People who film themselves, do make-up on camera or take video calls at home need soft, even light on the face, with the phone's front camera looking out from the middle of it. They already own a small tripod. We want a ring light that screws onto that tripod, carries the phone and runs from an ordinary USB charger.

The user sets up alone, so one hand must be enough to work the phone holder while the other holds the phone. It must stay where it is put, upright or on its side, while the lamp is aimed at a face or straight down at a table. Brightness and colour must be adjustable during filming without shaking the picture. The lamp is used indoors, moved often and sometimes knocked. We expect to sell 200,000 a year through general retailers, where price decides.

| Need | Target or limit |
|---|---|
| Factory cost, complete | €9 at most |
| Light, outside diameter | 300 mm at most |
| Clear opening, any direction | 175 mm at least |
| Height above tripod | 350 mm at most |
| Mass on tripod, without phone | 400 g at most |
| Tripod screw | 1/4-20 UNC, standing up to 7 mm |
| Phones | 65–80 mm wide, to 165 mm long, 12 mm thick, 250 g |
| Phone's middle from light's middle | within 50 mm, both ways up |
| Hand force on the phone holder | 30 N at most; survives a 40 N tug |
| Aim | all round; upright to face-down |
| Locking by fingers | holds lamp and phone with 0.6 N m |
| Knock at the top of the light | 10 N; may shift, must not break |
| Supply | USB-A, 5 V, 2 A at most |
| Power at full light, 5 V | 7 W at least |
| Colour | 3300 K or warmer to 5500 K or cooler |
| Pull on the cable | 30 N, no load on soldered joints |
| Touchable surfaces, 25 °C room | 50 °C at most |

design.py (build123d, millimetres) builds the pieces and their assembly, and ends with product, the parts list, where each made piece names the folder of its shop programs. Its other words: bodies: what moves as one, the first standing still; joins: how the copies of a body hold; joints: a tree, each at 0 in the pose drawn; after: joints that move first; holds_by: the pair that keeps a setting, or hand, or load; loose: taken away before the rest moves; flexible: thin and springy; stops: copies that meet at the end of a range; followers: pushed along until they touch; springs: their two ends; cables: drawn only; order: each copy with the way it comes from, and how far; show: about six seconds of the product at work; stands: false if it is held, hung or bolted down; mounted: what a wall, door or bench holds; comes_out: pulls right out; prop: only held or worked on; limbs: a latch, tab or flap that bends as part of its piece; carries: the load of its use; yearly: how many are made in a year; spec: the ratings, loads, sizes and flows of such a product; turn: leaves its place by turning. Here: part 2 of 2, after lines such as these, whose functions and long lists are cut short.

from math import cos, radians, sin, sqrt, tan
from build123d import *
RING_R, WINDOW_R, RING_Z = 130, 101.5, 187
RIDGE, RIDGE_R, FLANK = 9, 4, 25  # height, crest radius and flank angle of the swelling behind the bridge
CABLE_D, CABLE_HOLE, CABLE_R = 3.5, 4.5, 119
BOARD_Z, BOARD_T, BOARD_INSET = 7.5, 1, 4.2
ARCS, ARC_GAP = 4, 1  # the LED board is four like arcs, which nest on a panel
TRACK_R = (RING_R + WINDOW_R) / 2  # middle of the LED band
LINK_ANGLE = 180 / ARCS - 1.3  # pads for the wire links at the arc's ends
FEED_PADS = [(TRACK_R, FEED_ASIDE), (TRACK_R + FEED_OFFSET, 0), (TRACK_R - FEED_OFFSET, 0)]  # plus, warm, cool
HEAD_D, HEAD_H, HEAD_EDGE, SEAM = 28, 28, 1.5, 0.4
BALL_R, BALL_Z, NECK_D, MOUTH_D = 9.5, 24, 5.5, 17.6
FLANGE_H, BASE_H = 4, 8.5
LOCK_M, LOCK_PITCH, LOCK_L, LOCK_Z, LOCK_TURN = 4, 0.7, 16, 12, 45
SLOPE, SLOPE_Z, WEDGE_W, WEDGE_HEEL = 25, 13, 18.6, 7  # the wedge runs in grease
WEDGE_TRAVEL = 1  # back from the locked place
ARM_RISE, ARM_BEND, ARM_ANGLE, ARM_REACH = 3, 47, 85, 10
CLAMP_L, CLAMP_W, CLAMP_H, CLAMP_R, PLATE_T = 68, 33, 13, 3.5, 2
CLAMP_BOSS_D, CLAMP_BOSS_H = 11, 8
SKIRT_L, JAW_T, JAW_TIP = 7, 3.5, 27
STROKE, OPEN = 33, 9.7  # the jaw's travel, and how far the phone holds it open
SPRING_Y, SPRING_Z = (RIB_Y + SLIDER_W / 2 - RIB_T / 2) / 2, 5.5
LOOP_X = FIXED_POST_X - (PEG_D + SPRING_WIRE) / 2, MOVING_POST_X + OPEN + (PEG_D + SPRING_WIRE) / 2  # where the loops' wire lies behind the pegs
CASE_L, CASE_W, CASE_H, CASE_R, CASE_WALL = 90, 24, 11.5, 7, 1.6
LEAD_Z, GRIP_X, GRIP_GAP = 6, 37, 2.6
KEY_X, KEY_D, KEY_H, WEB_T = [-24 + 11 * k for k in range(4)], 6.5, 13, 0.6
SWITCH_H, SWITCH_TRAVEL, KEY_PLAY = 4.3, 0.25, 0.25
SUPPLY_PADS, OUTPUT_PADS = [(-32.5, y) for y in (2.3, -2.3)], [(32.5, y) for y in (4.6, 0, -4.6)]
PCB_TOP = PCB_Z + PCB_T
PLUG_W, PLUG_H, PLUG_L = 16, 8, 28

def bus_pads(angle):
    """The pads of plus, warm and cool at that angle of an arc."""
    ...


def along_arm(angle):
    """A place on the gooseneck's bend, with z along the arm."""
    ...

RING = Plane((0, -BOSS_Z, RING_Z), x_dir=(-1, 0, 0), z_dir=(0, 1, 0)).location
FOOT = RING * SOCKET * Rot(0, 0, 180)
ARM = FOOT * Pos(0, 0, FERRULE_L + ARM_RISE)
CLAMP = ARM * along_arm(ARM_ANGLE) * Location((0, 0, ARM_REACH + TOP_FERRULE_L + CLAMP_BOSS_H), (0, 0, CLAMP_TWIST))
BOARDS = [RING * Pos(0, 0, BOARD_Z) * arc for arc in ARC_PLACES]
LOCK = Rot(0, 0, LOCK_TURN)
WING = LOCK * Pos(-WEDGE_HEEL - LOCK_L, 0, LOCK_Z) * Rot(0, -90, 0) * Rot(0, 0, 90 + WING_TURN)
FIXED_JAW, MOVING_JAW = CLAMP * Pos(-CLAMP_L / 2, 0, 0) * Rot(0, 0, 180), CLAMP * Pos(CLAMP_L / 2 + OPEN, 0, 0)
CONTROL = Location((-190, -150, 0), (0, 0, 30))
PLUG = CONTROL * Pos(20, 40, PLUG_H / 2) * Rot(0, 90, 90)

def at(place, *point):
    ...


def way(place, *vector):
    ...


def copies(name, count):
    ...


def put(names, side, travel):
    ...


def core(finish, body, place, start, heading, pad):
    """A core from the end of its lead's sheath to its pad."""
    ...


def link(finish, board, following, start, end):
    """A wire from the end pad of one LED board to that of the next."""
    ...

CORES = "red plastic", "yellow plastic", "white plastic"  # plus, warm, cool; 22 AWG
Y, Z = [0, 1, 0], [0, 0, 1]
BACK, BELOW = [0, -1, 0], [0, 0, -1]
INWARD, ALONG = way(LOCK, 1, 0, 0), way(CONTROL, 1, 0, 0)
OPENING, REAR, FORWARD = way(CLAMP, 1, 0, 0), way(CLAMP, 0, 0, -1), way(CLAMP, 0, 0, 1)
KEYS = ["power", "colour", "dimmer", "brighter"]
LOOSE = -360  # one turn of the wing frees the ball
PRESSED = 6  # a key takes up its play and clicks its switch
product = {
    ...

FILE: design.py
    "joins": [
        ["Base plug-1", "Housing-1", "glue"],  # thread-locking adhesive
        ["Wing-1", "Lock screw-1", "overmould"],
        ["Rear shell-1", "Bridge insert-1", "overmould"],
        ["Tripod insert-1", "Platform-1", "press"],
        ["Boss insert-1", "Rear shell-1", "press"],
        ["Cable tie-1", "Rear shell-1", "tie"],
        ["Swivel screw-1", "Gooseneck top-1", "glue"],  # thread-locking adhesive
        ["Platform pad-1", "Platform-1", "glue"],
        ["Diffuser-1", "Rear shell-1", "snap"],
        ["Back plate-1", "Clamp body-1", "weld"],  # ultrasonic; the ridge on the plate's tongue melts until the plate seats on the rim
        ["Jaw pad-1", "Clamp body-1", "glue"],
        ["Jaw pad-2", "Sliding jaw-1", "glue"],
        ["Control lid-1", "Control case-1", "snap"],
        *[[name, "Control board-1", "solder"] for name in copies("Switch body", 4)],
    ],

    "joints": [
        {"name": "lock", "type": "screw", "on": "base", "moves": "wing", "at": at(WING, 0, 0, 0), "axis": INWARD, "pitch": LOCK_PITCH,
         "range": [-360 * (HEAD_D / 2 - WEDGE_HEEL) / LOCK_PITCH, 0], "comes_out": True},
        {"name": "wedge", "type": "slide", "on": "base", "moves": "wedge", "at": [0, 0, BASE_H], "axis": INWARD, "range": [-WEDGE_TRAVEL, 0]},
        {"name": "cup", "type": "slide", "on": "base", "moves": "cup", "at": [0, 0, SLOPE_Z], "axis": Z, "range": [-WEDGE_TRAVEL * tan(radians(SLOPE)), 0]},
        # Tilt and lean end where the neck meets the rim or the notch's floor
        {"name": "head", "type": "ball", "on": "base", "moves": "lamp", "at": [0, 0, BALL_Z], "axis": Z, "range": {"tilt": [-48, 48], "lean": [-48, 90], "turn": [-180, 180]},
         "after": {"lock": LOOSE}, "holds_by": ["Cup-1", "Ball stud-1"]},
        # The gooseneck bends all along, any way, down to a radius of 40 or until the clamp meets the ring
        {"name": "bend", "type": "ball", "on": "lamp", "moves": "arm", "at": at(ARM * along_arm(ARM_ANGLE / 2), 0, 0, 0), "axis": Z,
         "range": {"tilt": [-90, 90], "lean": [-120, 33], "turn": [-55, 55]}, "holds_by": ["Gooseneck foot-1", "Gooseneck top-1"]},
        {"name": "swivel", "type": "hinge", "on": "arm", "moves": "clamp", "at": at(CLAMP, 0, 0, -CLAMP_BOSS_H), "axis": FORWARD, "holds_by": ["Back plate-1", "Gooseneck top-1"]},
        {"name": "jaw", "type": "slide", "on": "clamp", "moves": "jaw", "at": at(MOVING_JAW, -SKIRT_L, 0, SPRING_Z), "axis": OPENING, "range": [-OPEN, STROKE - OPEN]},
        # The sprung jaws hold the phone; it is only free while the jaw is pulled open
        {"name": "phone", "type": "slide", "on": "clamp", "moves": "phone", "at": at(CLAMP, 0, 0, CLAMP_H), "axis": FORWARD, "range": [0, JAW_TIP - CLAMP_H], "loose": True},
        *[{"name": key, "type": "slide", "on": "base", "moves": key, "at": at(CONTROL, x, 0, PCB_TOP + SWITCH_H), "axis": BELOW, "range": [0, SWITCH_TRAVEL]} for key, x in zip(KEYS, KEY_X)],
    ],
    "stops": [
        {"joint": "wedge", "at": -WEDGE_TRAVEL, "between": ["Wedge-1", "Housing-1"]},
        {"joint": "jaw", "at": -OPEN, "between": ["Sliding jaw-1", "Clamp body-1"]},
        {"joint": "jaw", "at": STROKE - OPEN, "between": ["Sliding jaw-1", "Back plate-1"]},
    ],
    "followers": [
        # The lamp's weight on the cup pushes the wedge back
        {"joint": "wedge", "between": ["Wedge-1", "Lock screw-1"], "toward": -1},
        {"joint": "cup", "between": ["Cup-1", "Wedge-1"], "toward": -1},
        *[{"joint": key, "between": [f"Switch button-{k + 1}", f"{key} key"], "toward": -1} for k, key in enumerate(KEYS)],
    ],
    "limbs": [{"name": f"{key} key", "of": "Keypad-1", "box": [[x - 4.5, -5.5, PCB_TOP + SWITCH_H - 0.1], [x + 4.5, 5.5, KEY_H + 0.1]],
               "at": at(CONTROL, x, 5.5, CASE_H - CASE_WALL - WEB_T / 2), "axis": ALONG, "range": [0, PRESSED]} for key, x in zip(KEYS, KEY_X)],
    "springs": [{"copy": name, "from": ["clamp", at(CLAMP, LOOP_X[0], y, SPRING_Z)], "to": ["jaw", at(CLAMP, LOOP_X[1], y, SPRING_Z)]}
                for name, y in zip(copies("Jaw spring", 2), (-SPRING_Y, SPRING_Y))],
    "cables": [
        {"d": CABLE_D, "finish": "black rubber", "through": [
            ["lamp", at(RING, 0, -CABLE_R, 0), BACK], ["lamp", at(RING, 0, -CABLE_R, -RIDGE - 2), BACK], ["base", [-10, -58, 52], [-0.5, -1, -0.35]],
            ["base", [-74, -106, 28], [-1, -0.4, -0.25]], ["base", at(CONTROL, CASE_L / 2 + 5, 0, LEAD_Z), way(CONTROL, -1, 0, 0)], ["base", at(CONTROL, GRIP_X - 1, 0, LEAD_Z), way(CONTROL, -1, 0, 0)]]},
        {"d": CABLE_D, "finish": "black rubber", "through": [
            ["base", at(PLUG, 0, 0, -PLUG_L), way(PLUG, 0, 0, -1)], ["base", at(CONTROL, -75, 22, CABLE_D / 2), way(CONTROL, 0, -1, 0)],
            ["base", at(CONTROL, -CASE_L / 2 - 5, 0, LEAD_Z), ALONG], ["base", at(CONTROL, 1 - GRIP_X, 0, LEAD_Z), ALONG]]},
        *[core(finish, "lamp", BOARDS[0], (CABLE_R, 0, -BOARD_Z), (0, 0, 1), (*pad, 0)) for finish, pad in zip(CORES, FEED_PADS)],
        *[link(finish, board, following, start, end) for board, following in zip(BOARDS, BOARDS[1:] + BOARDS[:1])
          for finish, start, end in zip(CORES, bus_pads(LINK_ANGLE), bus_pads(-LINK_ANGLE))],
        *[core(finish, "base", CONTROL, (GRIP_X - 1, 0, LEAD_Z), (-1, 0, 0), (*pad, PCB_TOP)) for finish, pad in zip(CORES, OUTPUT_PADS)],
        *[core(finish, "base", CONTROL, (1 - GRIP_X, 0, LEAD_Z), (1, 0, 0), (*pad, PCB_TOP)) for finish, pad in zip(("red plastic", "black plastic"), SUPPLY_PADS)],
    ],
    "order": [
        put("Housing-1", Z, 10), put("Ball stud-1", BELOW, 60), put("Cup-1", BELOW, 25), put("Wedge-1", BELOW, 20), put("Base plug-1", BELOW, 10),
        {"group": "wing screw", "steps": [{"put": ["Lock screw-1"]}, put("Wing-1", way(WING, 0, 0, 1), 15)]},  # moulded round the head
        put("@wing screw", way(LOCK, -1, 0, 0), 15),
        {"group": "platform", "steps": [{"put": ["Platform-1"]}, put("Tripod insert-1", Z, 10), put("Platform pad-1", Z, 5)]},
        put("@platform", Z, 20),
        {"group": "ring", "steps": [
            {"put": ["Bridge insert-1"]}, put("Rear shell-1", BELOW, 12),  # moulded round it
            put("Boss insert-1", BELOW, 15), put("Cable tie-1", Y, 25), put(copies("LED board", ARCS), Y, 15),
            put(copies("Board screw", 2 * ARCS), Y, 15), put("Diffuser-1", Y, 10)]},
        put("@ring", Z, 10),
        {"group": "holder", "steps": [
            {"put": ["Clamp body-1"]}, put("Sliding jaw-1", REAR, 25), put(copies("Jaw spring", 2), REAR, 15),  # hooked over both posts while the clamp lies open
            put("Jaw pad-1", OPENING, 10), put("Jaw pad-2", way(CLAMP, -1, 0, 0), 10),
            {"group": "plate", "steps": [{"put": ["Gooseneck foot-1", "Gooseneck top-1"]}, put("Back plate-1", FORWARD, 10),
                                         put("Swivel shim-1", FORWARD, 10), put("Swivel spring-1", FORWARD, 10), put("Swivel screw-1", FORWARD, 20)]},
            put("@plate", REAR, 10)]},
        put("@holder", way(FOOT, 0, 0, 1), 10),
        {"group": "control", "steps": [
            {"put": ["Control case-1"]}, put("Keypad-1", BELOW, 15),
            {"group": "board", "steps": [{"put": ["Control board-1"]}, *[put(list(unit), Z, 5) for unit in zip(copies("Switch body", 4), copies("Switch button", 4))]]},
            put("@board", BELOW, 15), put("Control lid-1", BELOW, 10)]},
        put("@control", Z, 20), put(["Plug grip-1", "Plug shell-1"], Z, 20), put("Phone-1", FORWARD, 30),
    ],
    "show": [
        {"move": {"jaw": 20}, "seconds": 0.6}, {"move": {"jaw": 0}, "seconds": 0.6},
        {"move": {"power key": PRESSED}, "seconds": 0.2}, {"light": True, "move": {"power key": 0}, "seconds": 0.5},
        {"move": {"lock": LOOSE}, "seconds": 0.7}, {"move": {"head.turn": 150}, "seconds": 1.3}, {"move": {"head.lean": -15}, "seconds": 0.6},
        {"move": {"lock": 0}, "seconds": 0.7}, {"move": {"bend.lean": -12}, "seconds": 0.5}, {"move": {"swivel": 90}, "seconds": 0.7},
    ],
    "carries": [{"on": ["Clamp body-1"], "newtons": 2.5}],
    "stands": False,
    "mounted": ["Base plug-1"],
    "spec": {"volts": 5, "watts": 10, "size": [None, None, RING_Z + RING_R], "mates": [["Base plug-1", "1/4-20"]],
             "loads": [{"joint": "lock", "newton_metres": 0.6}, {"joint": "jaw", "newtons": 40},
                       {"on": "Rear shell-1", "newtons": 10, "way": Y, "at": at(RING, 0, TRACK_R, 0)}]},
}
